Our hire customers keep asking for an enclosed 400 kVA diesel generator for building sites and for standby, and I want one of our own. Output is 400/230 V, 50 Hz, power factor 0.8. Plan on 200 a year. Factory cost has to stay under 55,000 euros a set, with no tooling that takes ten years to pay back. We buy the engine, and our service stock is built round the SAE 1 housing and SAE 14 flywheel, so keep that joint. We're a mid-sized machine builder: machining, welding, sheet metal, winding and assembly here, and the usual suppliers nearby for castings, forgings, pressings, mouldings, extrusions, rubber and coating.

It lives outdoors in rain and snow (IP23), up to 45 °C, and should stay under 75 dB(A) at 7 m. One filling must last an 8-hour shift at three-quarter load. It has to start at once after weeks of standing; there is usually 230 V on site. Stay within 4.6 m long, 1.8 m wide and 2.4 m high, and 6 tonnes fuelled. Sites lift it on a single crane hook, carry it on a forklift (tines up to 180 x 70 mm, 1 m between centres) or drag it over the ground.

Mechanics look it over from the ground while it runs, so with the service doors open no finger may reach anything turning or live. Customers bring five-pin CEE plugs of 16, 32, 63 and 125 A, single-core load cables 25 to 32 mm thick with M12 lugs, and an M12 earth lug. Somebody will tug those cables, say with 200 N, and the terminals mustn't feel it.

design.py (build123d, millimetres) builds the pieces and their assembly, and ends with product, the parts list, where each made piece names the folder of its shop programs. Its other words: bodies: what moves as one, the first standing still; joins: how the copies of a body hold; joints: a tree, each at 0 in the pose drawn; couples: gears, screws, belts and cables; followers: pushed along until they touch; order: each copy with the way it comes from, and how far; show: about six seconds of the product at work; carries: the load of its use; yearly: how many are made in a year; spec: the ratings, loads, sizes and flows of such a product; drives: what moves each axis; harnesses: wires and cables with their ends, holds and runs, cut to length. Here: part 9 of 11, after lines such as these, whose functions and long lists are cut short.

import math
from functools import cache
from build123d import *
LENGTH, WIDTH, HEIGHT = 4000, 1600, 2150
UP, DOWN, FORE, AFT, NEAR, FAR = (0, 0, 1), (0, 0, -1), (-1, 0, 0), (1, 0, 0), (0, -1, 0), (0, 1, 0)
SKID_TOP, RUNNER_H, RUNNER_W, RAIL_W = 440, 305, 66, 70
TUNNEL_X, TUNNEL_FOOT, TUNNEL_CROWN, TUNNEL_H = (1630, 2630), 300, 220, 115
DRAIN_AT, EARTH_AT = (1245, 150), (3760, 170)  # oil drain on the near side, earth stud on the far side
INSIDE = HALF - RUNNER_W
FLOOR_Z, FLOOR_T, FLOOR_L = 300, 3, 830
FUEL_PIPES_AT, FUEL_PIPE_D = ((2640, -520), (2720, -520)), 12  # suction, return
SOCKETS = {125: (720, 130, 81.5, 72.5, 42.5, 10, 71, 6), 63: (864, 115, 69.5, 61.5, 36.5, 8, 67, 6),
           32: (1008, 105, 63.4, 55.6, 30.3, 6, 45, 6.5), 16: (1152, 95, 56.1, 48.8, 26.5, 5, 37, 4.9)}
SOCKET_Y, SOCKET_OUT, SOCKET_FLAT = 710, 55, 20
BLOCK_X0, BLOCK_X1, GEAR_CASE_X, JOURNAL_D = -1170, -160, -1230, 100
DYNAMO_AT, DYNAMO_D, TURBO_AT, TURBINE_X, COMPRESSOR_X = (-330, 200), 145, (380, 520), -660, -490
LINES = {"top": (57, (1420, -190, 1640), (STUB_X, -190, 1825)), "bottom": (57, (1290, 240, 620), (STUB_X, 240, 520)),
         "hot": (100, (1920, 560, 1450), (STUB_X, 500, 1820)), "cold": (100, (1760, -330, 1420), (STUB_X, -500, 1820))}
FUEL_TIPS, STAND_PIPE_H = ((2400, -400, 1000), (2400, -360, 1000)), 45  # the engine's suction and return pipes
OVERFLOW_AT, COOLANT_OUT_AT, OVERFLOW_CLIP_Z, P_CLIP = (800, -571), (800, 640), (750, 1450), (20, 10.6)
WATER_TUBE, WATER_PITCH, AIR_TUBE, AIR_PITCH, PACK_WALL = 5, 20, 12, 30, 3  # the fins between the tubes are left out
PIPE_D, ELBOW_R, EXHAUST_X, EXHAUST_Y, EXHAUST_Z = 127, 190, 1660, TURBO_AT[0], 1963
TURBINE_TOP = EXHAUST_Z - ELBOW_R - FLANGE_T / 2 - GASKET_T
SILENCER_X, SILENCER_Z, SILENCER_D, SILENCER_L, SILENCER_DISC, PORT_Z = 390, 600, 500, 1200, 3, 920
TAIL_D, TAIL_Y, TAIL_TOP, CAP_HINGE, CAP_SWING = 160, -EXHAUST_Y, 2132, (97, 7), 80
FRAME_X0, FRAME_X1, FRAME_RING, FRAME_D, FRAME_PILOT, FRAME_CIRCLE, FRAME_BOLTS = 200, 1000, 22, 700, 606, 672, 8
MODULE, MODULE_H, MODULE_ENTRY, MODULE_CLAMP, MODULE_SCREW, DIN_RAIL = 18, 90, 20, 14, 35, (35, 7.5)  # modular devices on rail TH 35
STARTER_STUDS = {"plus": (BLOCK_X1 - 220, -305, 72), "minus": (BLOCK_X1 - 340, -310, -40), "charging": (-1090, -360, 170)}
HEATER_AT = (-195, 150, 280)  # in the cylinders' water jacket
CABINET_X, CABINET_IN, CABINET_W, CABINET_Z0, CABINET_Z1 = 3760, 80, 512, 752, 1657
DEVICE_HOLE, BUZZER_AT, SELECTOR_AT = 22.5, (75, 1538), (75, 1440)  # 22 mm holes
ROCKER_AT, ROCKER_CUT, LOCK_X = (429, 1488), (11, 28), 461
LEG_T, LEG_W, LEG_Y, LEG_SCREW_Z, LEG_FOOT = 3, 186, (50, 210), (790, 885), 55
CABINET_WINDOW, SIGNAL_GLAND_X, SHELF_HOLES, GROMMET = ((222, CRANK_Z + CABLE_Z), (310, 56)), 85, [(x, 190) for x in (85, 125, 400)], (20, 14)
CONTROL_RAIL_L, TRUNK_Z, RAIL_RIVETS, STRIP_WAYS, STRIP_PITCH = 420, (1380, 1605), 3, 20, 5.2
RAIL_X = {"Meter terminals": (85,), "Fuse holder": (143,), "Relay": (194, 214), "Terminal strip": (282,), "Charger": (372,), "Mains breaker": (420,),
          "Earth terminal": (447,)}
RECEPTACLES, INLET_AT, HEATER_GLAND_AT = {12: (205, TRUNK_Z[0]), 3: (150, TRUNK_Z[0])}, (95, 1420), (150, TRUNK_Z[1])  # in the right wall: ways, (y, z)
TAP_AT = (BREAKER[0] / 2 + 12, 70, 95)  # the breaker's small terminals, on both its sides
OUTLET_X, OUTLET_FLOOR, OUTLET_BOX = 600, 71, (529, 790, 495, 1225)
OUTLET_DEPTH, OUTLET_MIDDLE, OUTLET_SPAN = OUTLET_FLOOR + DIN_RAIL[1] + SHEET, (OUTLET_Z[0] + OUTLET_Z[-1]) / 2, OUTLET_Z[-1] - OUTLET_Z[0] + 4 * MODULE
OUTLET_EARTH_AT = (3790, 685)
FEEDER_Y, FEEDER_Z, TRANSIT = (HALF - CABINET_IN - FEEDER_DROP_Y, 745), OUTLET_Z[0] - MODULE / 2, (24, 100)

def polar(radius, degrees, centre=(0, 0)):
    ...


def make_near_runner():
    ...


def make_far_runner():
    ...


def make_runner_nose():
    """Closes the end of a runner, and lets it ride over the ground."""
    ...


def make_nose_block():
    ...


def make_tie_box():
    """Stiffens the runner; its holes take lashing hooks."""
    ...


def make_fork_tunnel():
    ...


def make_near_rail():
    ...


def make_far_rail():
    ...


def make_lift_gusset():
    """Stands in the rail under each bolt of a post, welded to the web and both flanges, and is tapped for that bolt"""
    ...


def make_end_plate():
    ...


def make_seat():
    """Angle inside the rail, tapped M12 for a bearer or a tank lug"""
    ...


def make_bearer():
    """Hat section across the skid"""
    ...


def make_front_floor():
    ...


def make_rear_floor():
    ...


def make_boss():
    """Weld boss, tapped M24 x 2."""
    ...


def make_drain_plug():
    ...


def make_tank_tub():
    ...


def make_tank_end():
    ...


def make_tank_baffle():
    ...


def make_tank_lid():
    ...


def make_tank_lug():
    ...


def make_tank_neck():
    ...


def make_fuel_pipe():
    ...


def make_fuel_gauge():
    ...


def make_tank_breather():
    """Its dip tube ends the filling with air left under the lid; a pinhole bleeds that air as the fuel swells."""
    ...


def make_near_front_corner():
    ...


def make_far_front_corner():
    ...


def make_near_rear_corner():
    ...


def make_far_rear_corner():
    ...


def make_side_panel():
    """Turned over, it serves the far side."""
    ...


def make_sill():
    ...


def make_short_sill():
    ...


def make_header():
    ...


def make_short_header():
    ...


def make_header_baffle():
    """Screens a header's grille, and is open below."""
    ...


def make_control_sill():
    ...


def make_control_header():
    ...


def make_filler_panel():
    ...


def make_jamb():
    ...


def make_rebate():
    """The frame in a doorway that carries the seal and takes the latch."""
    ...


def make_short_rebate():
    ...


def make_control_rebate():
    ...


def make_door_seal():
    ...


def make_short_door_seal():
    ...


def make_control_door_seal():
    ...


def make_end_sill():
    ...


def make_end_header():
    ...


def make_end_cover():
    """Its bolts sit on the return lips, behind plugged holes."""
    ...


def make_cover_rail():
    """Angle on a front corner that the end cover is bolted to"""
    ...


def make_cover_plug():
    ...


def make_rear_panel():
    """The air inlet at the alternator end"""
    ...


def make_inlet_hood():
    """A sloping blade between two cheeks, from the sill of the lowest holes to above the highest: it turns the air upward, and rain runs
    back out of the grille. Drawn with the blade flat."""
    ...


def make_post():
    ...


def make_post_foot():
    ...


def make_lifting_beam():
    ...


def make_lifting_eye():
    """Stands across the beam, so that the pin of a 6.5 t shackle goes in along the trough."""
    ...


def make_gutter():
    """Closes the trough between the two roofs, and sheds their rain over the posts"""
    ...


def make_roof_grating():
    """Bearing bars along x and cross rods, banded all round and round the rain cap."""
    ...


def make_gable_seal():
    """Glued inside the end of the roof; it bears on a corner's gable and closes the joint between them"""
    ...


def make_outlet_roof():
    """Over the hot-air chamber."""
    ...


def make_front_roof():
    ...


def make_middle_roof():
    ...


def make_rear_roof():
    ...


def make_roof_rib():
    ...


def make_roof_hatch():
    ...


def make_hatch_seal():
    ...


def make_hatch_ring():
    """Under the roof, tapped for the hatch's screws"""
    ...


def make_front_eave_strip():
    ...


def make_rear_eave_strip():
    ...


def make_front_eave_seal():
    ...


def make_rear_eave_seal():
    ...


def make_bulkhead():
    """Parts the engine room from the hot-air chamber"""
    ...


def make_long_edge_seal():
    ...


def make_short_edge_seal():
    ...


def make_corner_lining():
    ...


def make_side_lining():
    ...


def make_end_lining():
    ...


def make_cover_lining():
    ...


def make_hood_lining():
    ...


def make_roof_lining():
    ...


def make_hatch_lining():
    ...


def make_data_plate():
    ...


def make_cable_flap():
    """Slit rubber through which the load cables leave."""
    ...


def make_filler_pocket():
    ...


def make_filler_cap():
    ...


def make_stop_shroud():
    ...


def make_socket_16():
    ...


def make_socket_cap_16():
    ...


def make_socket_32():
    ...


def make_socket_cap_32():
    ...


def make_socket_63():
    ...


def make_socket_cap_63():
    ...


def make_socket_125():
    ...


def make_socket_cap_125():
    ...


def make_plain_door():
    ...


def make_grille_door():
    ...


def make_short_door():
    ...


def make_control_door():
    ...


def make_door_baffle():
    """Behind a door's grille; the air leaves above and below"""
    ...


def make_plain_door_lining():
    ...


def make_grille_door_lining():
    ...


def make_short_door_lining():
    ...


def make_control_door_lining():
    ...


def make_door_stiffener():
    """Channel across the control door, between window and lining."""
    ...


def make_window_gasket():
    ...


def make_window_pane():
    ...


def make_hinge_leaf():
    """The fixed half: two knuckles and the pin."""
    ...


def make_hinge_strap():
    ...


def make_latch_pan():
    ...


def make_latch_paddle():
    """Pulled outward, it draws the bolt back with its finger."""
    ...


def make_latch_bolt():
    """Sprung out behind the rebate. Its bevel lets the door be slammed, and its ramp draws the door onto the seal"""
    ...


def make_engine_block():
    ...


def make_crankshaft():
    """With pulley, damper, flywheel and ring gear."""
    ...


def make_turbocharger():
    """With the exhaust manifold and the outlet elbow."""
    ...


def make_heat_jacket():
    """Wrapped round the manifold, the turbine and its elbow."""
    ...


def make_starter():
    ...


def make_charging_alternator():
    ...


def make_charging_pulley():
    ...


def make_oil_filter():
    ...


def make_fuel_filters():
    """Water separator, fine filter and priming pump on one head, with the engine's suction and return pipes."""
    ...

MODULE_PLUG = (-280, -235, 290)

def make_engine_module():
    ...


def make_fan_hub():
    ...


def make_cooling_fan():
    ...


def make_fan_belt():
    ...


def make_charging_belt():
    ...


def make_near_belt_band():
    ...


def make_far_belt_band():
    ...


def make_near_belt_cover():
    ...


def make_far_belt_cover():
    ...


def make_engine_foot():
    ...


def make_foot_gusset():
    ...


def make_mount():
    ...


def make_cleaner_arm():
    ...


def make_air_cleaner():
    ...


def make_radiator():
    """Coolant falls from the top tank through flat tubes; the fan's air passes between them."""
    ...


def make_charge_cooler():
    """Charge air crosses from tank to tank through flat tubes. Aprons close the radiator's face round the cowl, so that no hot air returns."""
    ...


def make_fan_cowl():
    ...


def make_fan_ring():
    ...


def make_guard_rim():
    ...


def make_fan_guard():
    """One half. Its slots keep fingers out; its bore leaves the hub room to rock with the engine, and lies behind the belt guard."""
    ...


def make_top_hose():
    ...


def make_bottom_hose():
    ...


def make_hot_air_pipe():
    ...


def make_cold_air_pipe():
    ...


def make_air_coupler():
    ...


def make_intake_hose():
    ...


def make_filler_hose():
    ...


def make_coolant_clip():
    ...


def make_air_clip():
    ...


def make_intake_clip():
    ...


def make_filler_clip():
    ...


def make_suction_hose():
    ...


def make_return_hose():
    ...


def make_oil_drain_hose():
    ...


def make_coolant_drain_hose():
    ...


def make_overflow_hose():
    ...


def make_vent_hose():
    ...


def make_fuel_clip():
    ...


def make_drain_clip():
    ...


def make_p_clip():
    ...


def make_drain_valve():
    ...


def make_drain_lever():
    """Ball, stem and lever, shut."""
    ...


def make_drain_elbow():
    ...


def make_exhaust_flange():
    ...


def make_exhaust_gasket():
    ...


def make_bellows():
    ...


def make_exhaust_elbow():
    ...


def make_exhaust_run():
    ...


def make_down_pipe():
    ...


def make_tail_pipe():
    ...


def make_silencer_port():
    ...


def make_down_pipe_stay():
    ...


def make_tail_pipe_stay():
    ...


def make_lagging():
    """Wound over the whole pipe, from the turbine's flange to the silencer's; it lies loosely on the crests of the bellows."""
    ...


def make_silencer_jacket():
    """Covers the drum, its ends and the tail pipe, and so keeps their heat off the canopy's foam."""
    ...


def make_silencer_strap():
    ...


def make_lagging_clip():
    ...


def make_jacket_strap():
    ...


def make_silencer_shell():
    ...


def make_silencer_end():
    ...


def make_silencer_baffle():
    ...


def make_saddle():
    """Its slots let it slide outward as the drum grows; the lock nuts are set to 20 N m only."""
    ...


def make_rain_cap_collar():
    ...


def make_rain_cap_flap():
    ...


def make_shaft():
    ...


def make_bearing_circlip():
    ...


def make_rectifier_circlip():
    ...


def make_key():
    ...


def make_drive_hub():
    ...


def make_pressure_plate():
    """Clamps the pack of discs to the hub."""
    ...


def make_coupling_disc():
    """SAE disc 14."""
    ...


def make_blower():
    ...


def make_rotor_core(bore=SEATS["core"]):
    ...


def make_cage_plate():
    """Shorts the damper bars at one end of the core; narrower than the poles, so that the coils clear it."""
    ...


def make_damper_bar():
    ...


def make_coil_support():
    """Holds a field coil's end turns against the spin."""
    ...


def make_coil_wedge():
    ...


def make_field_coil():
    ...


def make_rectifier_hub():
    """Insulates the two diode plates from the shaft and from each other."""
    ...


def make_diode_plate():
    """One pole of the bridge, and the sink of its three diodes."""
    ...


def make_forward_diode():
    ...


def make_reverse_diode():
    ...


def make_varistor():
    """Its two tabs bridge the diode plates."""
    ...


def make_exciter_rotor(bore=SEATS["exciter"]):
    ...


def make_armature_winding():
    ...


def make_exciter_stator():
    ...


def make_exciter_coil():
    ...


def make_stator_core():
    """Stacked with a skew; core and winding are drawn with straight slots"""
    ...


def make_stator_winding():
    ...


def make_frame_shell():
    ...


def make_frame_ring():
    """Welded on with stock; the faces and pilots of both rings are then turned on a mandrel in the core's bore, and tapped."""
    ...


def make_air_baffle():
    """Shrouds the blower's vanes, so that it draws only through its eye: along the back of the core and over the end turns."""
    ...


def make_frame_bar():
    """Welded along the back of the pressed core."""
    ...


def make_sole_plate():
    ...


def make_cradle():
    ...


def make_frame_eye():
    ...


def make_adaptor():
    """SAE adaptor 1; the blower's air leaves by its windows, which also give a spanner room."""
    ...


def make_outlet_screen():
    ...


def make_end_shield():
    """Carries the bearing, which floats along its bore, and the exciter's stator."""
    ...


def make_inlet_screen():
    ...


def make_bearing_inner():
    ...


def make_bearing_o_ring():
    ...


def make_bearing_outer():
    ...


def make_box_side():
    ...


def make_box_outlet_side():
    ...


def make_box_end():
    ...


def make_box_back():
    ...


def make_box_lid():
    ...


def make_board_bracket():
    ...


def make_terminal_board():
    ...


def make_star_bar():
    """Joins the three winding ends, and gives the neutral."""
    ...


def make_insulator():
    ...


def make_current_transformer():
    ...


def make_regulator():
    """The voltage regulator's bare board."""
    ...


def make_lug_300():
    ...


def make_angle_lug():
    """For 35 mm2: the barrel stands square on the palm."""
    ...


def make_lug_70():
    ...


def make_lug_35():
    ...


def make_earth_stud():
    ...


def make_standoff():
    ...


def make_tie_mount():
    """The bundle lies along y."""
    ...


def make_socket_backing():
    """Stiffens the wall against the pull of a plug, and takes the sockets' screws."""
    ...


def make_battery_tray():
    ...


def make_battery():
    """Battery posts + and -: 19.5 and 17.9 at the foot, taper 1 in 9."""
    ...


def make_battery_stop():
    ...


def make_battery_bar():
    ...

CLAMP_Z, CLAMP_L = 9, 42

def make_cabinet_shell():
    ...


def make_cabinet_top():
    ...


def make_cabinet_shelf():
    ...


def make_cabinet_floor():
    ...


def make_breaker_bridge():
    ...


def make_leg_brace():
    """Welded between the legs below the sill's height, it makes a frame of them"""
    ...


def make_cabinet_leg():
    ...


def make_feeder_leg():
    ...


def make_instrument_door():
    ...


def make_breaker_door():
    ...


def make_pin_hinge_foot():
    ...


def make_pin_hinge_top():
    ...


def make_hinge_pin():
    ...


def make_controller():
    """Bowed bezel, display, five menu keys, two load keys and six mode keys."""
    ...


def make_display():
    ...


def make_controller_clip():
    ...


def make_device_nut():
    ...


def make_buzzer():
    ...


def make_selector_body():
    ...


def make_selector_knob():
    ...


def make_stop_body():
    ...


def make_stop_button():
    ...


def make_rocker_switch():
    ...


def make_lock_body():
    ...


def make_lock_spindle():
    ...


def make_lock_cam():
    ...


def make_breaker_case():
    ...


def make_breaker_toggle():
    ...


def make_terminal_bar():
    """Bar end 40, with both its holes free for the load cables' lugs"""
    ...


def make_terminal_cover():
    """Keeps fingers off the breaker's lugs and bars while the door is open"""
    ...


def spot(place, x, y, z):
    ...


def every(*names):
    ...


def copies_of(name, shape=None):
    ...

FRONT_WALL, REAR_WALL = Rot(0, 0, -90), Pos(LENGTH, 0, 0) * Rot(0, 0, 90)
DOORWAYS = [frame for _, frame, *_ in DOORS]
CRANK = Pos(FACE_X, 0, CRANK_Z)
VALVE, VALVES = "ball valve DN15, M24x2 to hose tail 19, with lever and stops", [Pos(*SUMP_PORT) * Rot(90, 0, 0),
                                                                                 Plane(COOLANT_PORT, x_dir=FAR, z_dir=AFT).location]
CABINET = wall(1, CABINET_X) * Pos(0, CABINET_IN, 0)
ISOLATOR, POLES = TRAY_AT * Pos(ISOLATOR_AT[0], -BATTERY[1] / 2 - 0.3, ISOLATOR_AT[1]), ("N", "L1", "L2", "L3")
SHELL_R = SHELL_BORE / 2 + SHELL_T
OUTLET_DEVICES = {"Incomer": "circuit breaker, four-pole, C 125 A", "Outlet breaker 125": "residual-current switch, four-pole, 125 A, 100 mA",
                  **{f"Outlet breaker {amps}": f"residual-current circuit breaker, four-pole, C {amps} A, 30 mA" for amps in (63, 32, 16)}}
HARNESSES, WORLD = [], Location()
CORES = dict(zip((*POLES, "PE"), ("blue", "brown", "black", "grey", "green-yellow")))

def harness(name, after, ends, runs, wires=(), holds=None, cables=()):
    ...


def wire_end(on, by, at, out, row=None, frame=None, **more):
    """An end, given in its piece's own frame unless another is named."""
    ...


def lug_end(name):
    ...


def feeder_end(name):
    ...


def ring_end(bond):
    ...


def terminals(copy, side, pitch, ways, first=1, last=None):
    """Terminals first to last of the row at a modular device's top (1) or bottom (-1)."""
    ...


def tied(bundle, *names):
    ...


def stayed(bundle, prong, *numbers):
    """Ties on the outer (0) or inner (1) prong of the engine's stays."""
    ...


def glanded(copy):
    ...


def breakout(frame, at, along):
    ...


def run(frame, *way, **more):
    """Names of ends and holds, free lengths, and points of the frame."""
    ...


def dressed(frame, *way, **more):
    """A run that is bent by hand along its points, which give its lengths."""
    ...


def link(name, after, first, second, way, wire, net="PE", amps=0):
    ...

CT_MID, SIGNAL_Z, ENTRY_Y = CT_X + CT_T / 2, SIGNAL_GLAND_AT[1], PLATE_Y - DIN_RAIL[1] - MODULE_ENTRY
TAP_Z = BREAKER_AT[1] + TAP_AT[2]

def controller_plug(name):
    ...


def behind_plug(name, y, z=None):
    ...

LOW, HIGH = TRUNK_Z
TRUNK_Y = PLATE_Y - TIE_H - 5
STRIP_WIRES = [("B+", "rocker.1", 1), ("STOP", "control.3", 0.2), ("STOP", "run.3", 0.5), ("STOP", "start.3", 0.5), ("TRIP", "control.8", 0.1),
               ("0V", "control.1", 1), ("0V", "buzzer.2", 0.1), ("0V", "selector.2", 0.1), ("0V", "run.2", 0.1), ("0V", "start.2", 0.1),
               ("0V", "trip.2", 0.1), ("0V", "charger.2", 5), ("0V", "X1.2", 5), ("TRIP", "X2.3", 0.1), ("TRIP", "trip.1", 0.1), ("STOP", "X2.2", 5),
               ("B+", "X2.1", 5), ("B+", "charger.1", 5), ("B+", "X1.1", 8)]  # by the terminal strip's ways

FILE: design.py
CONTROL_WIRES = [*[(net, f"{'left' if k <= STRIP_WAYS / 2 else 'right'}.{k}", other, amps) for k, (net, other, amps) in enumerate(STRIP_WIRES, 1)],
                 ("SUPPLY", "rocker.2", "control.2", 1),
                 ("FUEL", "control.4", "run.1", 0.1), ("CRANK", "control.5", "start.1", 0.1), ("RUN", "run.4", "X1.3", 0.5),
                 ("START", "start.4", "X1.4", 0.5),
                 ("D+", "control.6", "X1.5", 0.2), ("ALARM", "control.7", "buzzer.1", 0.1), ("REMOTE", "control.9", "selector.1", 0.01),
                 ("LEVEL", "control.10", "X1.6", 0.01), ("LEVEL 0V", "control.11", "X1.7", 0.01)]


def control_wire(net, a, b, amps):
    return [net, a, b, f"{1.5 if amps >= 5 else 1} mm2 flex " + {"B+": "red", "ECM+": "red", "0V": "black"}.get(net, "blue"), amps]


def can_pair(a, b, high, low):
    return {"kind": "2x0.5 twisted cable", "d": 4.4, "from": a, "to": b,
            "cores": [["CAN H", *map(str, high), "yellow", 0.05], ["CAN L", *map(str, low), "green", 0.05]]}


def drop(name, x, to):
    """From a row of bottom terminals down to the trunk, and along it to a hold."""
    return dressed(CABINET, name, (x, ENTRY_Y, LOW + 30), (x, TRUNK_Y, LOW), to)


STRIP_X = RAIL_X["Terminal strip"][0]
harness("Controls", "@upper door",
        {"X1": wire_end("Engine receptacle-1", "lead", (0, 0, -24), DOWN, AFT, pitch=3.2),
         "X2": wire_end("Stop receptacle-1", "lead", (0, 0, -24), DOWN, AFT, pitch=4),
         "left": terminals("Terminal strip-1", -1, STRIP_PITCH, STRIP_WAYS, last=STRIP_WAYS // 2),
         "right": terminals("Terminal strip-1", -1, STRIP_PITCH, STRIP_WAYS, STRIP_WAYS // 2 + 1),
         "run": terminals("Relay-1", -1, MODULE / 4, 4), "start": terminals("Relay-2", -1, MODULE / 4, 4),
         "charger": terminals("Charger-1", -1, 8, 3, last=2),
         "trip": wire_end("Breaker case-1", "ferrule", TAP_AT, AFT, FAR, pitch=10), "control": controller_plug("control"),
         "rocker": wire_end("Rocker switch-1", "spade 4.8", (0, 22, 0), FAR, UP, pitch=11),
         "buzzer": wire_end("Buzzer-1", "ferrule", (0, 45, 0), FAR, UP, pitch=8),
         "selector": wire_end("Selector body-1", "ferrule", (0, 50, 0), FAR, UP, pitch=8)},
        [dressed(CABINET, "X1", (465, RECEPTACLES[12][0], LOW), (450, TRUNK_Y, LOW), "plate 1"),
         dressed(CABINET, "X2", (462, RECEPTACLES[3][0], LOW), (455, TRUNK_Y, LOW), "plate 1"),
         dressed(CABINET, "plate 1", "plate 2", "plate 3", "relays", "plate 4", (14, TRUNK_Y, LOW), "wall 1", cover="ties"),
         run(CABINET, "wall 1", 280, (35, 50, LOW - 20), "door 1", cover="spiral"),
         drop("charger", RAIL_X["Charger"][0] - 4, "plate 2"),
         *[drop(name, STRIP_X + k * STRIP_PITCH * STRIP_WAYS / 4, tie) for name, k, tie in (("left", -1, "plate 3"), ("right", 1, "plate 2"))],
         *[drop(name, x, "relays") for name, x in zip(("run", "start"), RAIL_X["Relay"])],
         dressed(CABINET, "trip", (470, TAP_AT[1], TAP_Z), (500, 110, 1140), "right wall", (500, 110, 1235), (*SHELF_HOLES[2], 1290),
                 (*SHELF_HOLES[2], 1345),
                 (390, TRUNK_Y, LOW), "plate 2", cover="sleeve"),
         dressed(CABINET, "door 1", "door 2", (ROCKER_AT[0], 14, LOW), (ROCKER_AT[0], 70, 1420), (ROCKER_AT[0], 70, ROCKER_AT[1]), "rocker"),
         dressed(CABINET, "door 1", (150, 14, LOW), behind_plug("control", 115, LOW), behind_plug("control", 115), "control"),
         *[dressed(CABINET, "door 1", (135, 14, LOW), (135, y, LOW + 20), (at[0] + 25, y, at[1]), (at[0], y, at[1]), name)
           for name, at, y in (("selector", SELECTOR_AT, 85), ("buzzer", BUZZER_AT, 75))]],
        [control_wire(*wire) for wire in CONTROL_WIRES]
        + [["CAN H", "control.12", "X1.8", "0.5 mm2 flex yellow", 0.05], ["CAN L", "control.13", "X1.9", "0.5 mm2 flex green", 0.05]],  # a twisted pair
        {**tied(12, "plate 1", "plate 2", "plate 3", "plate 4", "wall 1", "door 1"), **tied(5, "door 2", "right wall"),
         "relays": breakout(CABINET, (160, TRUNK_Y - 1, LOW), FORE)})
harness("Stop cable", "Device nut-5", {"X2": wire_end("Stop receptacle-1", "Deutsch 3", (0, 0, 3), UP, AFT),
                                       "stop": wire_end("Stop body-1", "ferrule", (0, 48, 0), FAR, UP, pitch=6)},
        [run(WORLD, "X2", 330, (3070, 590, 1420), "stop")],
        cables=[{"kind": "3x1.5 cable", "from": "X2", "to": "stop",
                 "cores": [["B+", "1", "1", "brown", 5], ["STOP", "2", "2", "black", 5], ["TRIP", "3", "3", "grey", 0.1]]}])

# Engine
harness("Engine harness", "@cabinet",
        {"X1": wire_end("Engine receptacle-1", "Deutsch 12", (0, 0, 3), UP, AFT),
         "module": wire_end("Engine module-1", "Deutsch 6", MODULE_PLUG, AFT, UP),
         "fuses": wire_end("Fuse box-1", "Deutsch 2", (44, 0, 30), UP, AFT),
         "starter": wire_end("Starter-1", "ferrule", (BLOCK_X1 - 160, -305, 94), UP, AFT, pitch=12),
         "dynamo": wire_end("Charging alternator-1", "spade 6.3", (STARTER_STUDS["charging"][0], DYNAMO_AT[0], DYNAMO_AT[1] - 55), AFT),
         "sender": wire_end("Fuel gauge-1", "spade 6.3", (0, 30, 22), FAR, AFT, pitch=10)},
        [run(CRANK, "X1", 525, (500, 400, 480), "box far", 260, "box near", 385, (450, -230, 330), "level", 81, "near shell", 375,
             (211, *polar(FRAME_D / 2 + 20, 135)), "stay 1", cover="conduit 12"),
         run(CRANK, "stay 1", 98, "stay 2", 123, "stay 3", 148, "stay 4", 109, "stay 5", 104, "stay 6", 144, "stay 7", 145, "stay 8", 131, "stay 9",
             148, (-1040, -370, 108), "dynamo", cover="braid"),
         run(CRANK, "stay 2", 148, (-205, -255, 250), "module", cover="braid"), run(CRANK, "stay 3", 116, (-310, -298, 152), "starter", cover="braid"),
         run(CRANK, "stay 4", 148, (-475, -268, 108), "fuses", cover="braid"),
         run(CRANK, "level", 285, (340, -310, 150), "low shell", 555, (340, -380, -380), "sender", cover="braid")],
        [control_wire(*wire) for wire in (("B+", "fuses.1", "X1.1", 8), ("0V", "starter.2", "X1.2", 5), ("RUN", "X1.3", "module.3", 0.5),
                                          ("START", "X1.4", "starter.1", 0.5), ("D+", "X1.5", "dynamo.1", 0.2),
                                          ("LEVEL", "X1.6", "sender.1", 0.01), ("LEVEL 0V", "X1.7", "sender.2", 0.01),
                                          ("ECM+", "fuses.2", "module.1", 8), ("0V", "starter.3", "module.2", 8))],
        {**tied(15, "box far", "box near", "near shell"), **tied(5, "low shell"), **stayed(15, 0, 1), **stayed(9, 0, 2, 3), **stayed(7, 0, 4),
         **stayed(4, 0, 5, 6, 7, 8, 9), "level": breakout(CRANK, (370, *polar(SHELL_R + 20, 135)), FORE)},
        [can_pair("X1", "module", (8, 4), (9, 5))])


def clamp_end(copy):
    return wire_end(copy, "screw", (CLAMP_L, 0, CLAMP_Z), AFT, mm2=70, amps=300)


harness("Battery cables", "Minus clamp-2",
        {"minus": clamp_end("Minus clamp-1"), "link from": clamp_end("Plus clamp-1"), "link to": clamp_end("Minus clamp-2"),
         "plus": clamp_end("Plus clamp-2"),
         **{name: lug_end(name) for name in ("starter plus", "starter minus", "isolator in", "isolator out")}},
        [dressed(WORLD, "link from", "link to"), dressed(WORLD, "plus", (2520, -555, 600), (2520, -639, 705), "isolator in"),
         run(WORLD, "isolator out", 478, (2280, -570, 900), "starter plus"),
         run(WORLD, "minus", 595, (1700, -440, 620), (1930, -470, 760), "starter minus")],
        [["0V", "minus.1", "starter minus.1", "70 mm2 flex black", 55], ["+12V", "link from.1", "link to.1", "70 mm2 flex black", 55],
         ["BATTERY+", "plus.1", "isolator in.1", "70 mm2 flex red", 55], ["+24V", "isolator out.1", "starter plus.1", "70 mm2 flex red", 55]])
harness("Charging cable", "Minus clamp-2", {name: lug_end(name) for name in ("charge", "dynamo")},
        [run(CRANK, "charge", 285, (-460, -315, 180), "stay 6", 144, "stay 7", 145, "stay 8", 131, "stay 9", 117, (-1060, -375, 82), "dynamo")],
        [["+24V", "dynamo.1", "charge.1", "35 mm2 flex red", 55]], stayed(10, 1, 6, 7, 8, 9))

# Site supply
MAINS_X = RAIL_X["Mains breaker"][0]
harness("Mains", "Mains inlet-1",
        {"inlet": wire_end("Mains inlet-1", "spade 6.3", (0, 0, -24), DOWN, AFT, pitch=10), "line": terminals("Mains breaker-1", -1, MODULE, 2),
         "earth": terminals("Earth terminal-1", -1, MODULE, 1)},
        [dressed(CABINET, "inlet", (440, *INLET_AT), "split"), *[dressed(CABINET, "split", (440, 165, 1412), (x, ENTRY_Y, 1408), name)
                                                                 for name, x in (("line", MAINS_X), ("earth", RAIL_X["Earth terminal"][0]))]],
        [["MAINS L", "inlet.1", "line.1", "1.5 mm2 brown", 8], ["MAINS N", "inlet.3", "line.2", "1.5 mm2 blue", 8],
         ["PE", "inlet.2", "earth.1", "1.5 mm2 green-yellow"]],
        {"split": breakout(CABINET, (440, 140, 1416), FAR)})
harness("Heater cable", "@cabinet",
        {"load": terminals("Mains breaker-1", 1, MODULE, 2), "earth": terminals("Earth terminal-1", 1, MODULE, 1),
         "charger": terminals("Charger-1", 1, 8, 3),
         "jacket": {"by": "strip", **breakout(CABINET, (CABINET_W - 30, *HEATER_GLAND_AT), FORE)},
         "heater": wire_end("Jacket heater-1", "lead", (0, 0, 50), UP)},
        [*[dressed(CABINET, name, (x, ENTRY_Y, 1580), (MAINS_X, 190, HIGH), "split")
           for name, x in (("load", MAINS_X), ("earth", RAIL_X["Earth terminal"][0]), ("charger", RAIL_X["Charger"][0]))],
         dressed(CABINET, "split", (445, *HEATER_GLAND_AT), "jacket"),
         run(CRANK, "jacket", 46, "gland", 680, (560, 420, 680), "box corner", 360, (450, 290, 180), "far shell", 665,
             (211, *polar(FRAME_D / 2 + 20, 25)), (-110, 345, 225), (HEATER_AT[0], 290, HEATER_AT[2]), "heater")],
        [*[[net, pin, f"{to}.{k}", f"1.5 mm2 {colour}", amps * (net != "PE")] for to, amps in (("charger", 1), ("jacket", 6.5))
           for k, (net, pin, colour) in enumerate((("AUX L", "load.1", "brown"), ("AUX N", "load.2", "blue"), ("PE", "earth.1", "green-yellow")),
                                                  1)]],
        {"split": breakout(CABINET, (432, 170, HIGH), (0.53, -0.85, 0)), "gland": glanded("Small gland-3"), **tied(8, "box corner", "far shell")},
        [{"kind": "3x1.5 silicone cable", "d": 8, "from": "jacket", "to": "heater",
          "cores": [["AUX L", "1", "1", "brown", 6.5], ["AUX N", "2", "2", "blue", 6.5], ["PE", "3", "3", "green-yellow"]]}])

# Outlets
OUTLET_POLES, TERMINAL_Y = ("PE", *POLES[::-1]), OUTLET_FLOOR - MODULE_ENTRY  # from the bottom up
TAILS = {125: "35 mm2 silicone", 63: "16 mm2 silicone", 32: "6 mm2 silicone", 16: "2.5 mm2 silicone"}


def outlet_terminal(row, k):
    return terminals(every(*OUTLET_DEVICES)[row], -1, MODULE, 4, k, k) if k else terminals(f"Earth terminal-{row + 2}", -1, MODULE, 1)


def outlet_feeder():
    ends, holds, runs, wires = {}, {}, [], []
    for k, pole in enumerate(OUTLET_POLES):
        z, (y0, y1) = FEEDER_Z + (k - 2) * MODULE, FEEDER_Y
        ends |= {f"from {pole}": feeder_end(f"feeder {pole}") if k else ring_end("skid for outlets"), pole: outlet_terminal(0, k)}
        last = (LENGTH - TERMINAL_Y, y1, z), pole
        if k:
            cuffs = [f"cuff {n} {pole}" for n in (1, 2, 3)]
            holds |= {cuff: breakout(WORLD, (x, y, z), AFT)
                      for cuff, x, y in zip(cuffs, (CABINET_X - 12, CABINET_X + 12, LENGTH - OUTLET_DEPTH - 6), (y0, y0, y1))}
            holds[f"leg {pole}"] = {"by": "Transit-1", "at": [CABINET_X + LEG_T, y0, z], "along": AFT}
            drop_x, _, top = ends[f"from {pole}"]["at"]
            runs += [dressed(WORLD, f"from {pole}", (drop_x, y0, top), (drop_x, y0, z), cuffs[0], cover="conduit 12"),
                     dressed(WORLD, cuffs[0], f"leg {pole}", cuffs[1], cover="sleeve"),
                     dressed(WORLD, cuffs[1], (3805, y0, z), (3880, y1, z), cuffs[2], cover="conduit 12"),
                     dressed(WORLD, cuffs[2], *last, cover="sleeve")]
        else:
            runs += [dressed(WORLD, "from PE", *[(3870, OUTLET_EARTH_AT[1], up) for up in (FLOOR_Z + 4, SKID_TOP + 20)], (3870, y1, z), *last)]
        wires += [[pole, f"from {pole}.1", f"{pole}.{k or 1}", f"{TAILS[125 if k else 63]} {CORES[pole]}", 125 * (k > 0)]]
    harness("Outlet feeder", "Stop body-1", ends, runs, wires, holds)


outlet_feeder()


def socket_tails():
    ends, runs, wires = {}, [], []
    for row, (amps, (z, _, outside, *_)) in enumerate(SOCKETS.items(), 1):
        for k, pole in enumerate(OUTLET_POLES):
            a, b, up = f"breaker {amps} {pole}", f"socket {amps} {pole}", (k - 2) * outside / 5
            ends |= {a: outlet_terminal(row, k) | {"after": "Earth terminal-2"},
                     b: wire_end(f"Socket {amps}-1", "ferrule", (0, TERMINAL_Y, up), FORE)}
            runs += [dressed(REAR_WALL, a, (OUTLET_X + MODULE_H / 2 + 8, TERMINAL_Y, z + (k - 2.5) * MODULE),
                             (SOCKET_Y - SOCKET_FLAT - 8, TERMINAL_Y, z + up), b)]
            wires += [[f"{pole} {amps} A" if k else pole, f"{a}.{k or 1}", f"{b}.1", f"{TAILS[amps]} {CORES[pole]}", amps * (k > 0)]]
    harness("Socket tails", "@outlet box", ends, runs, wires)


socket_tails()

# Earth bonds
link("Frame bond", "Minus clamp-2", lug_end("frame"), lug_end("skid for frame"), run(WORLD, "a", 390, (3200, 470, 440), "b"),
     "70 mm2 flex green-yellow")
link("Cabinet bond", "@cabinet", ring_end("cabinet"), ring_end("skid for cabinet"), run(WORLD, "a", 535, (CABINET_X - 200, 470, 370), "b"),
     "50 mm2 flex green-yellow")
link("Instrument door bond", "@upper door", ring_end("cabinet wall"), ring_end("instrument door"), run(CABINET, "a", 210, (30, 45, 1480), "b"),
     "6 mm2 flex green-yellow")

link("Breaker door bond", "@lower door", ring_end("breaker wall"), ring_end("breaker door"), run(CABINET, "a", 195, (30, 45, 1220), "b"),
     "6 mm2 flex green-yellow")
link("Control door bond", "@control door", ring_end("doorway"), ring_end("control door"), run(DOORWAYS[4], "a", 205, (85, 25, 460), "b"),
     "2.5 mm2 flex green-yellow")


def flow(of, bar, inlet, outlet, bore, **more):
    return {"of": of, "bar": bar, "in": list(inlet), "out": list(outlet), "bore": bore, **more}


def through_pack(out, back, of, bar, bore):
    """From one of the engine's stubs, through the cooling pack's tubes, to another."""
    return flow(of, bar, *[(x + 10, y, z) for _, (x, y, z), _ in (LINES[out], LINES[back])], bore)


FLOWS = [*[flow("diesel", 1, (*tank, TUNNEL_H + 30), (x - 60, y, z), 8) for tank, (x, y, z) in zip(FUEL_PIPES_AT, FUEL_TIPS)],
         through_pack("top", "bottom", "coolant", 1, WATER_TUBE - 2), through_pack("hot", "cold", "air", 2.5, AIR_TUBE - 2),
         flow("exhaust gas", 0.1, (EXHAUST_X, EXHAUST_Y, TURBINE_TOP - 40), (SILENCER_X, TAIL_Y, TAIL_TOP - 20), 100, open={"rain cap": 60}),
         flow("oil", 0.1, spot(VALVES[0], 0, 0, -6), (DRAIN_AT[0], 10 - INSIDE, DRAIN_AT[1]), 12, open={"oil drain": 90}, shut={"oil drain": 0}),
         flow("coolant", 1, spot(VALVES[1], 0, 0, -6), (*COOLANT_OUT_AT, FLOOR_Z - 70), 12, open={"coolant drain": 90}, shut={"coolant drain": 0})]


if __name__ == "__main__":
    assembly = Compound(children=[
        *copies_of("Near runner", make_near_runner()),  # Near runner
        *copies_of("Far runner", make_far_runner()),  # Far runner
        *copies_of("Runner nose", make_runner_nose()),  # Runner nose
        *copies_of("Nose block", make_nose_block()),  # Nose block
        *copies_of("Tie box", make_tie_box()),  # Tie box
        *copies_of("Fork tunnel", make_fork_tunnel()),  # Fork tunnel
        *copies_of("Near rail", make_near_rail()),  # Near rail
        *copies_of("Far rail", make_far_rail()),  # Far rail
        *copies_of("Lift gusset", make_lift_gusset()),  # Lift gusset
        *copies_of("End plate", make_end_plate()),  # End plate
        *copies_of("Seat", make_seat()),  # Seat
        *copies_of("Front floor", make_front_floor()),  # Front floor
        *copies_of("Rear floor", make_rear_floor()),  # Rear floor
        *copies_of("Bearer", make_bearer()),  # Bearer
        *copies_of("Bearer bolt"),  # Bearer bolt
        *copies_of("Boss", make_boss()),  # Boss
        *copies_of("Drain plug", make_drain_plug()),  # Drain plug
        *copies_of("Drain elbow", make_drain_elbow()),  # Drain elbow
        *copies_of("Earth stud", make_earth_stud()),  # Earth stud
        *copies_of("Tank tub", make_tank_tub()),  # Tank tub
        *copies_of("Tank end", make_tank_end()),  # Tank end
        *copies_of("Tank baffle", make_tank_baffle()),  # Tank baffle
        *copies_of("Tank lid", make_tank_lid()),  # Tank lid
        *copies_of("Tank lug", make_tank_lug()),  # Tank lug
        *copies_of("Tank neck", make_tank_neck()),  # Tank neck
        *copies_of("Fuel pipe", make_fuel_pipe()),  # Fuel pipe
        *copies_of("Fuel gauge", make_fuel_gauge()),  # Fuel gauge
        *copies_of("Tank breather", make_tank_breather()),  # Tank breather
        *copies_of("Tank bolt"),  # Tank bolt
        *copies_of("Near front corner", make_near_front_corner()),  # Near front corner
        *copies_of("Far front corner", make_far_front_corner()),  # Far front corner
        *copies_of("Near rear corner", make_near_rear_corner()),  # Near rear corner
        *copies_of("Far rear corner", make_far_rear_corner()),  # Far rear corner
        *copies_of("Side panel", make_side_panel()),  # Side panel
        *copies_of("Sill", make_sill()),  # Sill
        *copies_of("Short sill", make_short_sill()),  # Short sill
        *copies_of("Header", make_header()),  # Header
        *copies_of("Short header", make_short_header()),  # Short header
        *copies_of("Header baffle", make_header_baffle()),  # Header baffle
        *copies_of("Jamb", make_jamb()),  # Jamb
        *copies_of("Rebate", make_rebate()),  # Rebate
        *copies_of("Short rebate", make_short_rebate()),  # Short rebate
        *copies_of("Control rebate", make_control_rebate()),  # Control rebate
        *copies_of("Filler panel", make_filler_panel()),  # Filler panel
        *copies_of("Control sill", make_control_sill()),  # Control sill
        *copies_of("Control header", make_control_header()),  # Control header
        *copies_of("End sill", make_end_sill()),  # End sill
        *copies_of("End header", make_end_header()),  # End header
        *copies_of("End cover", make_end_cover()),  # End cover
        *copies_of("Cover rail", make_cover_rail()),  # Cover rail
        *copies_of("Rear panel", make_rear_panel()),  # Rear panel
        *copies_of("Inlet hood", make_inlet_hood()),  # Inlet hood
        *copies_of("Post", make_post()),  # Post
        *copies_of("Post foot", make_post_foot()),  # Post foot
        *copies_of("Lifting beam", make_lifting_beam()),  # Lifting beam
        *copies_of("Lifting eye", make_lifting_eye()),  # Lifting eye
        *copies_of("Gutter", make_gutter()),  # Gutter
        *copies_of("Outlet roof", make_outlet_roof()),  # Outlet roof
        *copies_of("Front roof", make_front_roof()),  # Front roof
        *copies_of("Middle roof", make_middle_roof()),  # Middle roof
        *copies_of("Rear roof", make_rear_roof()),  # Rear roof
        *copies_of("Roof rib", make_roof_rib()),  # Roof rib
        *copies_of("Roof grating", make_roof_grating()),  # Roof grating
        *copies_of("Gable seal", make_gable_seal()),  # Gable seal
        *copies_of("Hatch seal", make_hatch_seal()),  # Hatch seal
        *copies_of("Roof hatch", make_roof_hatch()),  # Roof hatch
        *copies_of("Hatch ring", make_hatch_ring()),  # Hatch ring
        *copies_of("Front eave strip", make_front_eave_strip()),  # Front eave strip
        *copies_of("Rear eave strip", make_rear_eave_strip()),  # Rear eave strip
        *copies_of("Front eave seal", make_front_eave_seal()),  # Front eave seal
        *copies_of("Rear eave seal", make_rear_eave_seal()),  # Rear eave seal
        *copies_of("Bulkhead", make_bulkhead()),  # Bulkhead
        *copies_of("Long edge seal", make_long_edge_seal()),  # Long edge seal
        *copies_of("Short edge seal", make_short_edge_seal()),  # Short edge seal
        *copies_of("Corner lining", make_corner_lining()),  # Corner lining
        *copies_of("Side lining", make_side_lining()),  # Side lining
        *copies_of("End lining", make_end_lining()),  # End lining
        *copies_of("Cover lining", make_cover_lining()),  # Cover lining
        *copies_of("Hood lining", make_hood_lining()),  # Hood lining
        *copies_of("Hatch lining", make_hatch_lining()),  # Hatch lining
        *copies_of("Roof lining", make_roof_lining()),  # Roof lining
        *copies_of("Base bolt"),  # Base bolt
        *copies_of("Base nut"),  # Base nut
        *copies_of("Post bolt"),  # Post bolt
        *copies_of("Seam bolt"),  # Seam bolt
        *copies_of("Seam nut"),  # Seam nut
        *copies_of("Eave bolt"),  # Eave bolt
        *copies_of("Gable screw"),  # Gable screw
        *copies_of("Gable nut"),  # Gable nut
        *copies_of("Cover bolt"),  # Cover bolt
        *copies_of("Cover nut"),  # Cover nut
        *copies_of("Bonding bolt"),  # Bonding bolt
        *copies_of("Bonding nut"),  # Bonding nut
        *copies_of("Cover plug", make_cover_plug()),  # Cover plug
        *copies_of("Data plate", make_data_plate()),  # Data plate
        *copies_of("Plate rivet"),  # Plate rivet
        *copies_of("Cable flap", make_cable_flap()),  # Cable flap
        *copies_of("Filler pocket", make_filler_pocket()),  # Filler pocket
        *copies_of("Filler cap", make_filler_cap()),  # Filler cap
        *copies_of("Fitting screw"),  # Fitting screw
        *copies_of("Fitting nut"),  # Fitting nut
        *copies_of("Stop shroud", make_stop_shroud()),  # Stop shroud
        *copies_of("Shroud screw"),  # Shroud screw
        *copies_of("Shroud nut"),  # Shroud nut
        *copies_of("Socket 125", make_socket_125()),  # Socket 125
        *copies_of("Socket cap 125", make_socket_cap_125()),  # Socket cap 125
        *copies_of("Socket 63", make_socket_63()),  # Socket 63
        *copies_of("Socket cap 63", make_socket_cap_63()),  # Socket cap 63
        *copies_of("Socket 32", make_socket_32()),  # Socket 32
        *copies_of("Socket cap 32", make_socket_cap_32()),  # Socket cap 32
        *copies_of("Socket 16", make_socket_16()),  # Socket 16
        *copies_of("Socket cap 16", make_socket_cap_16()),  # Socket cap 16
        *copies_of("Socket backing", make_socket_backing()),  # Socket backing
        *copies_of("Plain door", make_plain_door()),  # Plain door
        *copies_of("Grille door", make_grille_door()),  # Grille door
        *copies_of("Short door", make_short_door()),  # Short door
        *copies_of("Control door", make_control_door()),  # Control door
        *copies_of("Plain door lining", make_plain_door_lining()),  # Plain door lining
        *copies_of("Grille door lining", make_grille_door_lining()),  # Grille door lining
        *copies_of("Short door lining", make_short_door_lining()),  # Short door lining
        *copies_of("Control door lining", make_control_door_lining()),  # Control door lining
        *copies_of("Door seal", make_door_seal()),  # Door seal
        *copies_of("Short door seal", make_short_door_seal()),  # Short door seal
        *copies_of("Control door seal", make_control_door_seal()),  # Control door seal
        *copies_of("Door baffle", make_door_baffle()),  # Door baffle
        *copies_of("Door stiffener", make_door_stiffener()),  # Door stiffener
        *copies_of("Window gasket", make_window_gasket()),  # Window gasket
        *copies_of("Window pane", make_window_pane()),  # Window pane
        *copies_of("Hinge leaf", make_hinge_leaf()),  # Hinge leaf
        *copies_of("Hinge strap", make_hinge_strap()),  # Hinge strap
        *copies_of("Latch pan", make_latch_pan()),  # Latch pan
        *copies_of("Latch paddle", make_latch_paddle()),  # Latch paddle
        *copies_of("Latch bolt", make_latch_bolt()),  # Latch bolt
        *copies_of("Strap screw"),  # Strap screw
        *copies_of("Strap nut"),  # Strap nut
        *copies_of("Leaf screw"),  # Leaf screw
        *copies_of("Leaf nut"),  # Leaf nut
        *copies_of("Latch screw"),  # Latch screw
        *copies_of("Latch nut"),  # Latch nut
        *copies_of("Engine block", make_engine_block()),  # Engine block
        *copies_of("Crankshaft", make_crankshaft()),  # Crankshaft
        *copies_of("Turbocharger", make_turbocharger()),  # Turbocharger
        *copies_of("Starter", make_starter()),  # Starter
        *copies_of("Charging alternator", make_charging_alternator()),  # Charging alternator
        *copies_of("Charging pulley", make_charging_pulley()),  # Charging pulley
        *copies_of("Oil filter", make_oil_filter()),  # Oil filter
        *copies_of("Fuel filters", make_fuel_filters()),  # Fuel filters
        *copies_of("Engine module", make_engine_module()),  # Engine module
        *copies_of("Fan hub", make_fan_hub()),  # Fan hub
        *copies_of("Cooling fan", make_cooling_fan()),  # Cooling fan
        *copies_of("Fan bolt"),  # Fan bolt
        *copies_of("Fan belt", make_fan_belt()),  # Fan belt
        *copies_of("Charging belt", make_charging_belt()),  # Charging belt
        *copies_of("Near belt band", make_near_belt_band()),  # Near belt band
        *copies_of("Far belt band", make_far_belt_band()),  # Far belt band
        *copies_of("Near belt cover", make_near_belt_cover()),  # Near belt cover
        *copies_of("Far belt cover", make_far_belt_cover()),  # Far belt cover
        *copies_of("Band bolt"),  # Band bolt
        *copies_of("Engine foot", make_engine_foot()),  # Engine foot
        *copies_of("Foot gusset", make_foot_gusset()),  # Foot gusset
        *copies_of("Foot bolt"),  # Foot bolt
        *copies_of("Mount", make_mount()),  # Mount
        *copies_of("Holding bolt"),  # Holding bolt
        *copies_of("Mount bolt"),  # Mount bolt
        *copies_of("Mount nut"),  # Mount nut
        *copies_of("Cleaner arm", make_cleaner_arm()),  # Cleaner arm
        *copies_of("Air cleaner", make_air_cleaner()),  # Air cleaner
        *copies_of("Arm bolt"),  # Arm bolt
        *copies_of("Radiator", make_radiator()),  # Radiator
        *copies_of("Charge cooler", make_charge_cooler()),  # Charge cooler
        *copies_of("Fan cowl", make_fan_cowl()),  # Fan cowl
        *copies_of("Fan ring", make_fan_ring()),  # Fan ring
        *copies_of("Guard rim", make_guard_rim()),  # Guard rim
        *copies_of("Fan guard", make_fan_guard()),  # Fan guard
        *copies_of("Guard bolt"),  # Guard bolt
        *copies_of("Pack bolt"),  # Pack bolt
        *copies_of("Top hose", make_top_hose()),  # Top hose
        *copies_of("Bottom hose", make_bottom_hose()),  # Bottom hose
        *copies_of("Hot air pipe", make_hot_air_pipe()),  # Hot air pipe
        *copies_of("Cold air pipe", make_cold_air_pipe()),  # Cold air pipe
        *copies_of("Air coupler", make_air_coupler()),  # Air coupler
        *copies_of("Intake hose", make_intake_hose()),  # Intake hose
        *copies_of("Filler hose", make_filler_hose()),  # Filler hose
        *copies_of("Coolant clip", make_coolant_clip()),  # Coolant clip
        *copies_of("Air clip", make_air_clip()),  # Air clip
        *copies_of("Intake clip", make_intake_clip()),  # Intake clip
        *copies_of("Filler clip", make_filler_clip()),  # Filler clip
        *copies_of("Drain valve", make_drain_valve()),  # Drain valve
        *copies_of("Drain lever", make_drain_lever()),  # Drain lever
        *copies_of("Fuel clip", make_fuel_clip()),  # Fuel clip
        *copies_of("Drain clip", make_drain_clip()),  # Drain clip
        *copies_of("Suction hose", make_suction_hose()),  # Suction hose
        *copies_of("Return hose", make_return_hose()),  # Return hose
        *copies_of("Overflow hose", make_overflow_hose()),  # Overflow hose
        *copies_of("Oil drain hose", make_oil_drain_hose()),  # Oil drain hose
        *copies_of("Coolant drain hose", make_coolant_drain_hose()),  # Coolant drain hose
        *copies_of("Vent hose", make_vent_hose()),  # Vent hose
        *copies_of("P clip", make_p_clip()),  # P clip
        *copies_of("Clip screw"),  # Clip screw
        *copies_of("Silencer shell", make_silencer_shell()),  # Silencer shell
        *copies_of("Silencer end", make_silencer_end()),  # Silencer end
        *copies_of("Silencer baffle", make_silencer_baffle()),  # Silencer baffle
        *copies_of("Silencer port", make_silencer_port()),  # Silencer port
        *copies_of("Saddle", make_saddle()),  # Saddle
        *copies_of("Exhaust flange", make_exhaust_flange()),  # Exhaust flange
        *copies_of("Exhaust gasket", make_exhaust_gasket()),  # Exhaust gasket
        *copies_of("Exhaust run", make_exhaust_run()),  # Exhaust run
        *copies_of("Down pipe", make_down_pipe()),  # Down pipe
        *copies_of("Tail pipe", make_tail_pipe()),  # Tail pipe
        *copies_of("Down pipe stay", make_down_pipe_stay()),  # Down pipe stay
        *copies_of("Tail pipe stay", make_tail_pipe_stay()),  # Tail pipe stay
        *copies_of("Exhaust elbow", make_exhaust_elbow()),  # Exhaust elbow
        *copies_of("Bellows", make_bellows()),  # Bellows
        *copies_of("Lagging", make_lagging()),  # Lagging
        *copies_of("Heat jacket", make_heat_jacket()),  # Heat jacket
        *copies_of("Silencer jacket", make_silencer_jacket()),  # Silencer jacket
        *copies_of("Silencer strap", make_silencer_strap()),  # Silencer strap
        *copies_of("Jacket strap", make_jacket_strap()),  # Jacket strap
        *copies_of("Lagging clip", make_lagging_clip()),  # Lagging clip
        *copies_of("Rain cap collar", make_rain_cap_collar()),  # Rain cap collar
        *copies_of("Rain cap flap", make_rain_cap_flap()),  # Rain cap flap
        *copies_of("Flange bolt"),  # Flange bolt
        *copies_of("Flange nut"),  # Flange nut
        *copies_of("Bellows bolt"),  # Bellows bolt
        *copies_of("Saddle nut"),  # Saddle nut
        *copies_of("Shaft", make_shaft()),  # Shaft
        *copies_of("Key", make_key()),  # Key
        *copies_of("Drive hub", make_drive_hub()),  # Drive hub
        *copies_of("Coupling disc", make_coupling_disc()),  # Coupling disc
        *copies_of("Pressure plate", make_pressure_plate()),  # Pressure plate
        *copies_of("Blower", make_blower()),  # Blower
        *copies_of("Rotor core", make_rotor_core()),  # Rotor core
        *copies_of("Field coil", make_field_coil()),  # Field coil
        *copies_of("Cage plate", make_cage_plate()),  # Cage plate
        *copies_of("Damper bar", make_damper_bar()),  # Damper bar
        *copies_of("Coil support", make_coil_support()),  # Coil support
        *copies_of("Coil wedge", make_coil_wedge()),  # Coil wedge
        *copies_of("Rectifier hub", make_rectifier_hub()),  # Rectifier hub
        *copies_of("Diode plate", make_diode_plate()),  # Diode plate
        *copies_of("Bridge screw"),  # Bridge screw
        *copies_of("Forward diode", make_forward_diode()),  # Forward diode
        *copies_of("Reverse diode", make_reverse_diode()),  # Reverse diode
        *copies_of("Diode nut"),  # Diode nut
        *copies_of("Varistor", make_varistor()),  # Varistor
        *copies_of("Rectifier circlip", make_rectifier_circlip()),  # Rectifier circlip
        *copies_of("Bearing circlip", make_bearing_circlip()),  # Bearing circlip
        *copies_of("Exciter rotor", make_exciter_rotor()),  # Exciter rotor
        *copies_of("Armature winding", make_armature_winding()),  # Armature winding
        *copies_of("Exciter stator", make_exciter_stator()),  # Exciter stator
        *copies_of("Exciter coil", make_exciter_coil()),  # Exciter coil
        *copies_of("Stator core", make_stator_core()),  # Stator core
        *copies_of("Stator winding", make_stator_winding()),  # Stator winding
        *copies_of("Frame shell", make_frame_shell()),  # Frame shell
        *copies_of("Frame ring", make_frame_ring()),  # Frame ring
        *copies_of("Frame bar", make_frame_bar()),  # Frame bar
        *copies_of("Air baffle", make_air_baffle()),  # Air baffle
        *copies_of("Sole plate", make_sole_plate()),  # Sole plate
        *copies_of("Cradle", make_cradle()),  # Cradle
        *copies_of("Frame eye", make_frame_eye()),  # Frame eye
        *copies_of("Adaptor", make_adaptor()),  # Adaptor
        *copies_of("End shield", make_end_shield()),  # End shield
        *copies_of("Outlet screen", make_outlet_screen()),  # Outlet screen
        *copies_of("Inlet screen", make_inlet_screen()),  # Inlet screen
        *copies_of("Bearing inner", make_bearing_inner()),  # Bearing inner
        *copies_of("Bearing O-ring", make_bearing_o_ring()),  # Bearing O-ring
        *copies_of("Bearing outer", make_bearing_outer()),  # Bearing outer
        *copies_of("Box side", make_box_side()),  # Box side
        *copies_of("Box outlet side", make_box_outlet_side()),  # Box outlet side
        *copies_of("Box end", make_box_end()),  # Box end
        *copies_of("Box back", make_box_back()),  # Box back
        *copies_of("Box lid", make_box_lid()),  # Box lid
        *copies_of("Box nut"),  # Box nut
        *copies_of("Box screw"),  # Box screw
        *copies_of("Hub bolt"),  # Hub bolt
        *copies_of("Disc bolt"),  # Disc bolt
        *copies_of("Housing bolt"),  # Housing bolt
        *copies_of("Frame bolt"),  # Frame bolt
        *copies_of("Exciter screw"),  # Exciter screw
        *copies_of("Screen screw"),  # Screen screw
        *copies_of("Battery tray", make_battery_tray()),  # Battery tray
        *copies_of("Battery", make_battery()),  # Battery
        *copies_of("Battery stop", make_battery_stop()),  # Battery stop
        *copies_of("Battery bar", make_battery_bar()),  # Battery bar
        *copies_of("Battery bolt"),  # Battery bolt
        *copies_of("Battery nut"),  # Battery nut
        *copies_of("Cabinet shell", make_cabinet_shell()),  # Cabinet shell
        *copies_of("Breaker bridge", make_breaker_bridge()),  # Breaker bridge
        *copies_of("Instrument door", make_instrument_door()),  # Instrument door
        *copies_of("Breaker door", make_breaker_door()),  # Breaker door
        *copies_of("Cabinet top", make_cabinet_top()),  # Cabinet top
        *copies_of("Cabinet shelf", make_cabinet_shelf()),  # Cabinet shelf
        *copies_of("Cabinet floor", make_cabinet_floor()),  # Cabinet floor
        *copies_of("Feeder leg", make_feeder_leg()),  # Feeder leg
        *copies_of("Cabinet leg", make_cabinet_leg()),  # Cabinet leg
        *copies_of("Leg brace", make_leg_brace()),  # Leg brace
        *copies_of("Cabinet bolt"),  # Cabinet bolt
        *copies_of("Cabinet nut"),  # Cabinet nut
        *copies_of("Pin hinge foot", make_pin_hinge_foot()),  # Pin hinge foot
        *copies_of("Pin hinge top", make_pin_hinge_top()),  # Pin hinge top
        *copies_of("Hinge pin", make_hinge_pin()),  # Hinge pin
        *copies_of("Controller", make_controller()),  # Controller
        *copies_of("Display", make_display()),  # Display
        *copies_of("Controller clip", make_controller_clip()),  # Controller clip
        *copies_of("Buzzer", make_buzzer()),  # Buzzer
        *copies_of("Selector body", make_selector_body()),  # Selector body
        *copies_of("Selector knob", make_selector_knob()),  # Selector knob
        *copies_of("Stop body", make_stop_body()),  # Stop body
        *copies_of("Stop button", make_stop_button()),  # Stop button
        *copies_of("Lock body", make_lock_body()),  # Lock body
        *copies_of("Lock spindle", make_lock_spindle()),  # Lock spindle
        *copies_of("Lock cam", make_lock_cam()),  # Lock cam
        *copies_of("Cam screw"),  # Cam screw
        *copies_of("Device nut", make_device_nut()),  # Device nut
        *copies_of("Rocker switch", make_rocker_switch()),  # Rocker switch
        *copies_of("Breaker case", make_breaker_case()),  # Breaker case
        *copies_of("Terminal cover", make_terminal_cover()),  # Terminal cover
        *copies_of("Terminal cover screw"),  # Terminal cover screw
        *copies_of("Breaker toggle", make_breaker_toggle()),  # Breaker toggle
        *copies_of("Breaker screw"),  # Breaker screw
        *copies_of("Breaker nut"),  # Breaker nut
        *copies_of("Terminal bar", make_terminal_bar()),  # Terminal bar
        *copies_of("Terminal washer"),  # Terminal washer
        *copies_of("Terminal screw"),  # Terminal screw
        *copies_of("Feeder bolt"),  # Feeder bolt
        *copies_of("Stud M6"),  # Stud M6
        *copies_of("Stud M8"),  # Stud M8
        *copies_of("Stud M12"),  # Stud M12
        *copies_of("Stud nut M6"),  # Stud nut M6
        *copies_of("Stud nut M8"),  # Stud nut M8
        *copies_of("Lug 300", make_lug_300()),  # Lug 300
        *copies_of("Lug 70", make_lug_70()),  # Lug 70
        *copies_of("Lug 35", make_lug_35()),  # Lug 35
        *copies_of("Angle lug", make_angle_lug()),  # Angle lug
        *copies_of("Lug washer"),  # Lug washer
        *copies_of("Lug nut"),  # Lug nut
        *copies_of("Tie mount", make_tie_mount()),  # Tie mount
        *copies_of("Board bracket", make_board_bracket()),  # Board bracket
        *copies_of("Terminal board", make_terminal_board()),  # Terminal board
        *copies_of("Board screw"),  # Board screw
        *copies_of("Board nut"),  # Board nut
        *copies_of("Phase bolt"),  # Phase bolt
        *copies_of("Phase nut"),  # Phase nut
        *copies_of("Current transformer", make_current_transformer()),  # Current transformer
        *copies_of("Transformer screw"),  # Transformer screw
        *copies_of("Star bar", make_star_bar()),  # Star bar
        *copies_of("Star bolt"),  # Star bolt
        *copies_of("Insulator", make_insulator()),  # Insulator
        *copies_of("Bar screw"),  # Bar screw
        *copies_of("Insulator screw"),  # Insulator screw
        *copies_of("Regulator", make_regulator()),  # Regulator
        *copies_of("Standoff", make_standoff()),  # Standoff
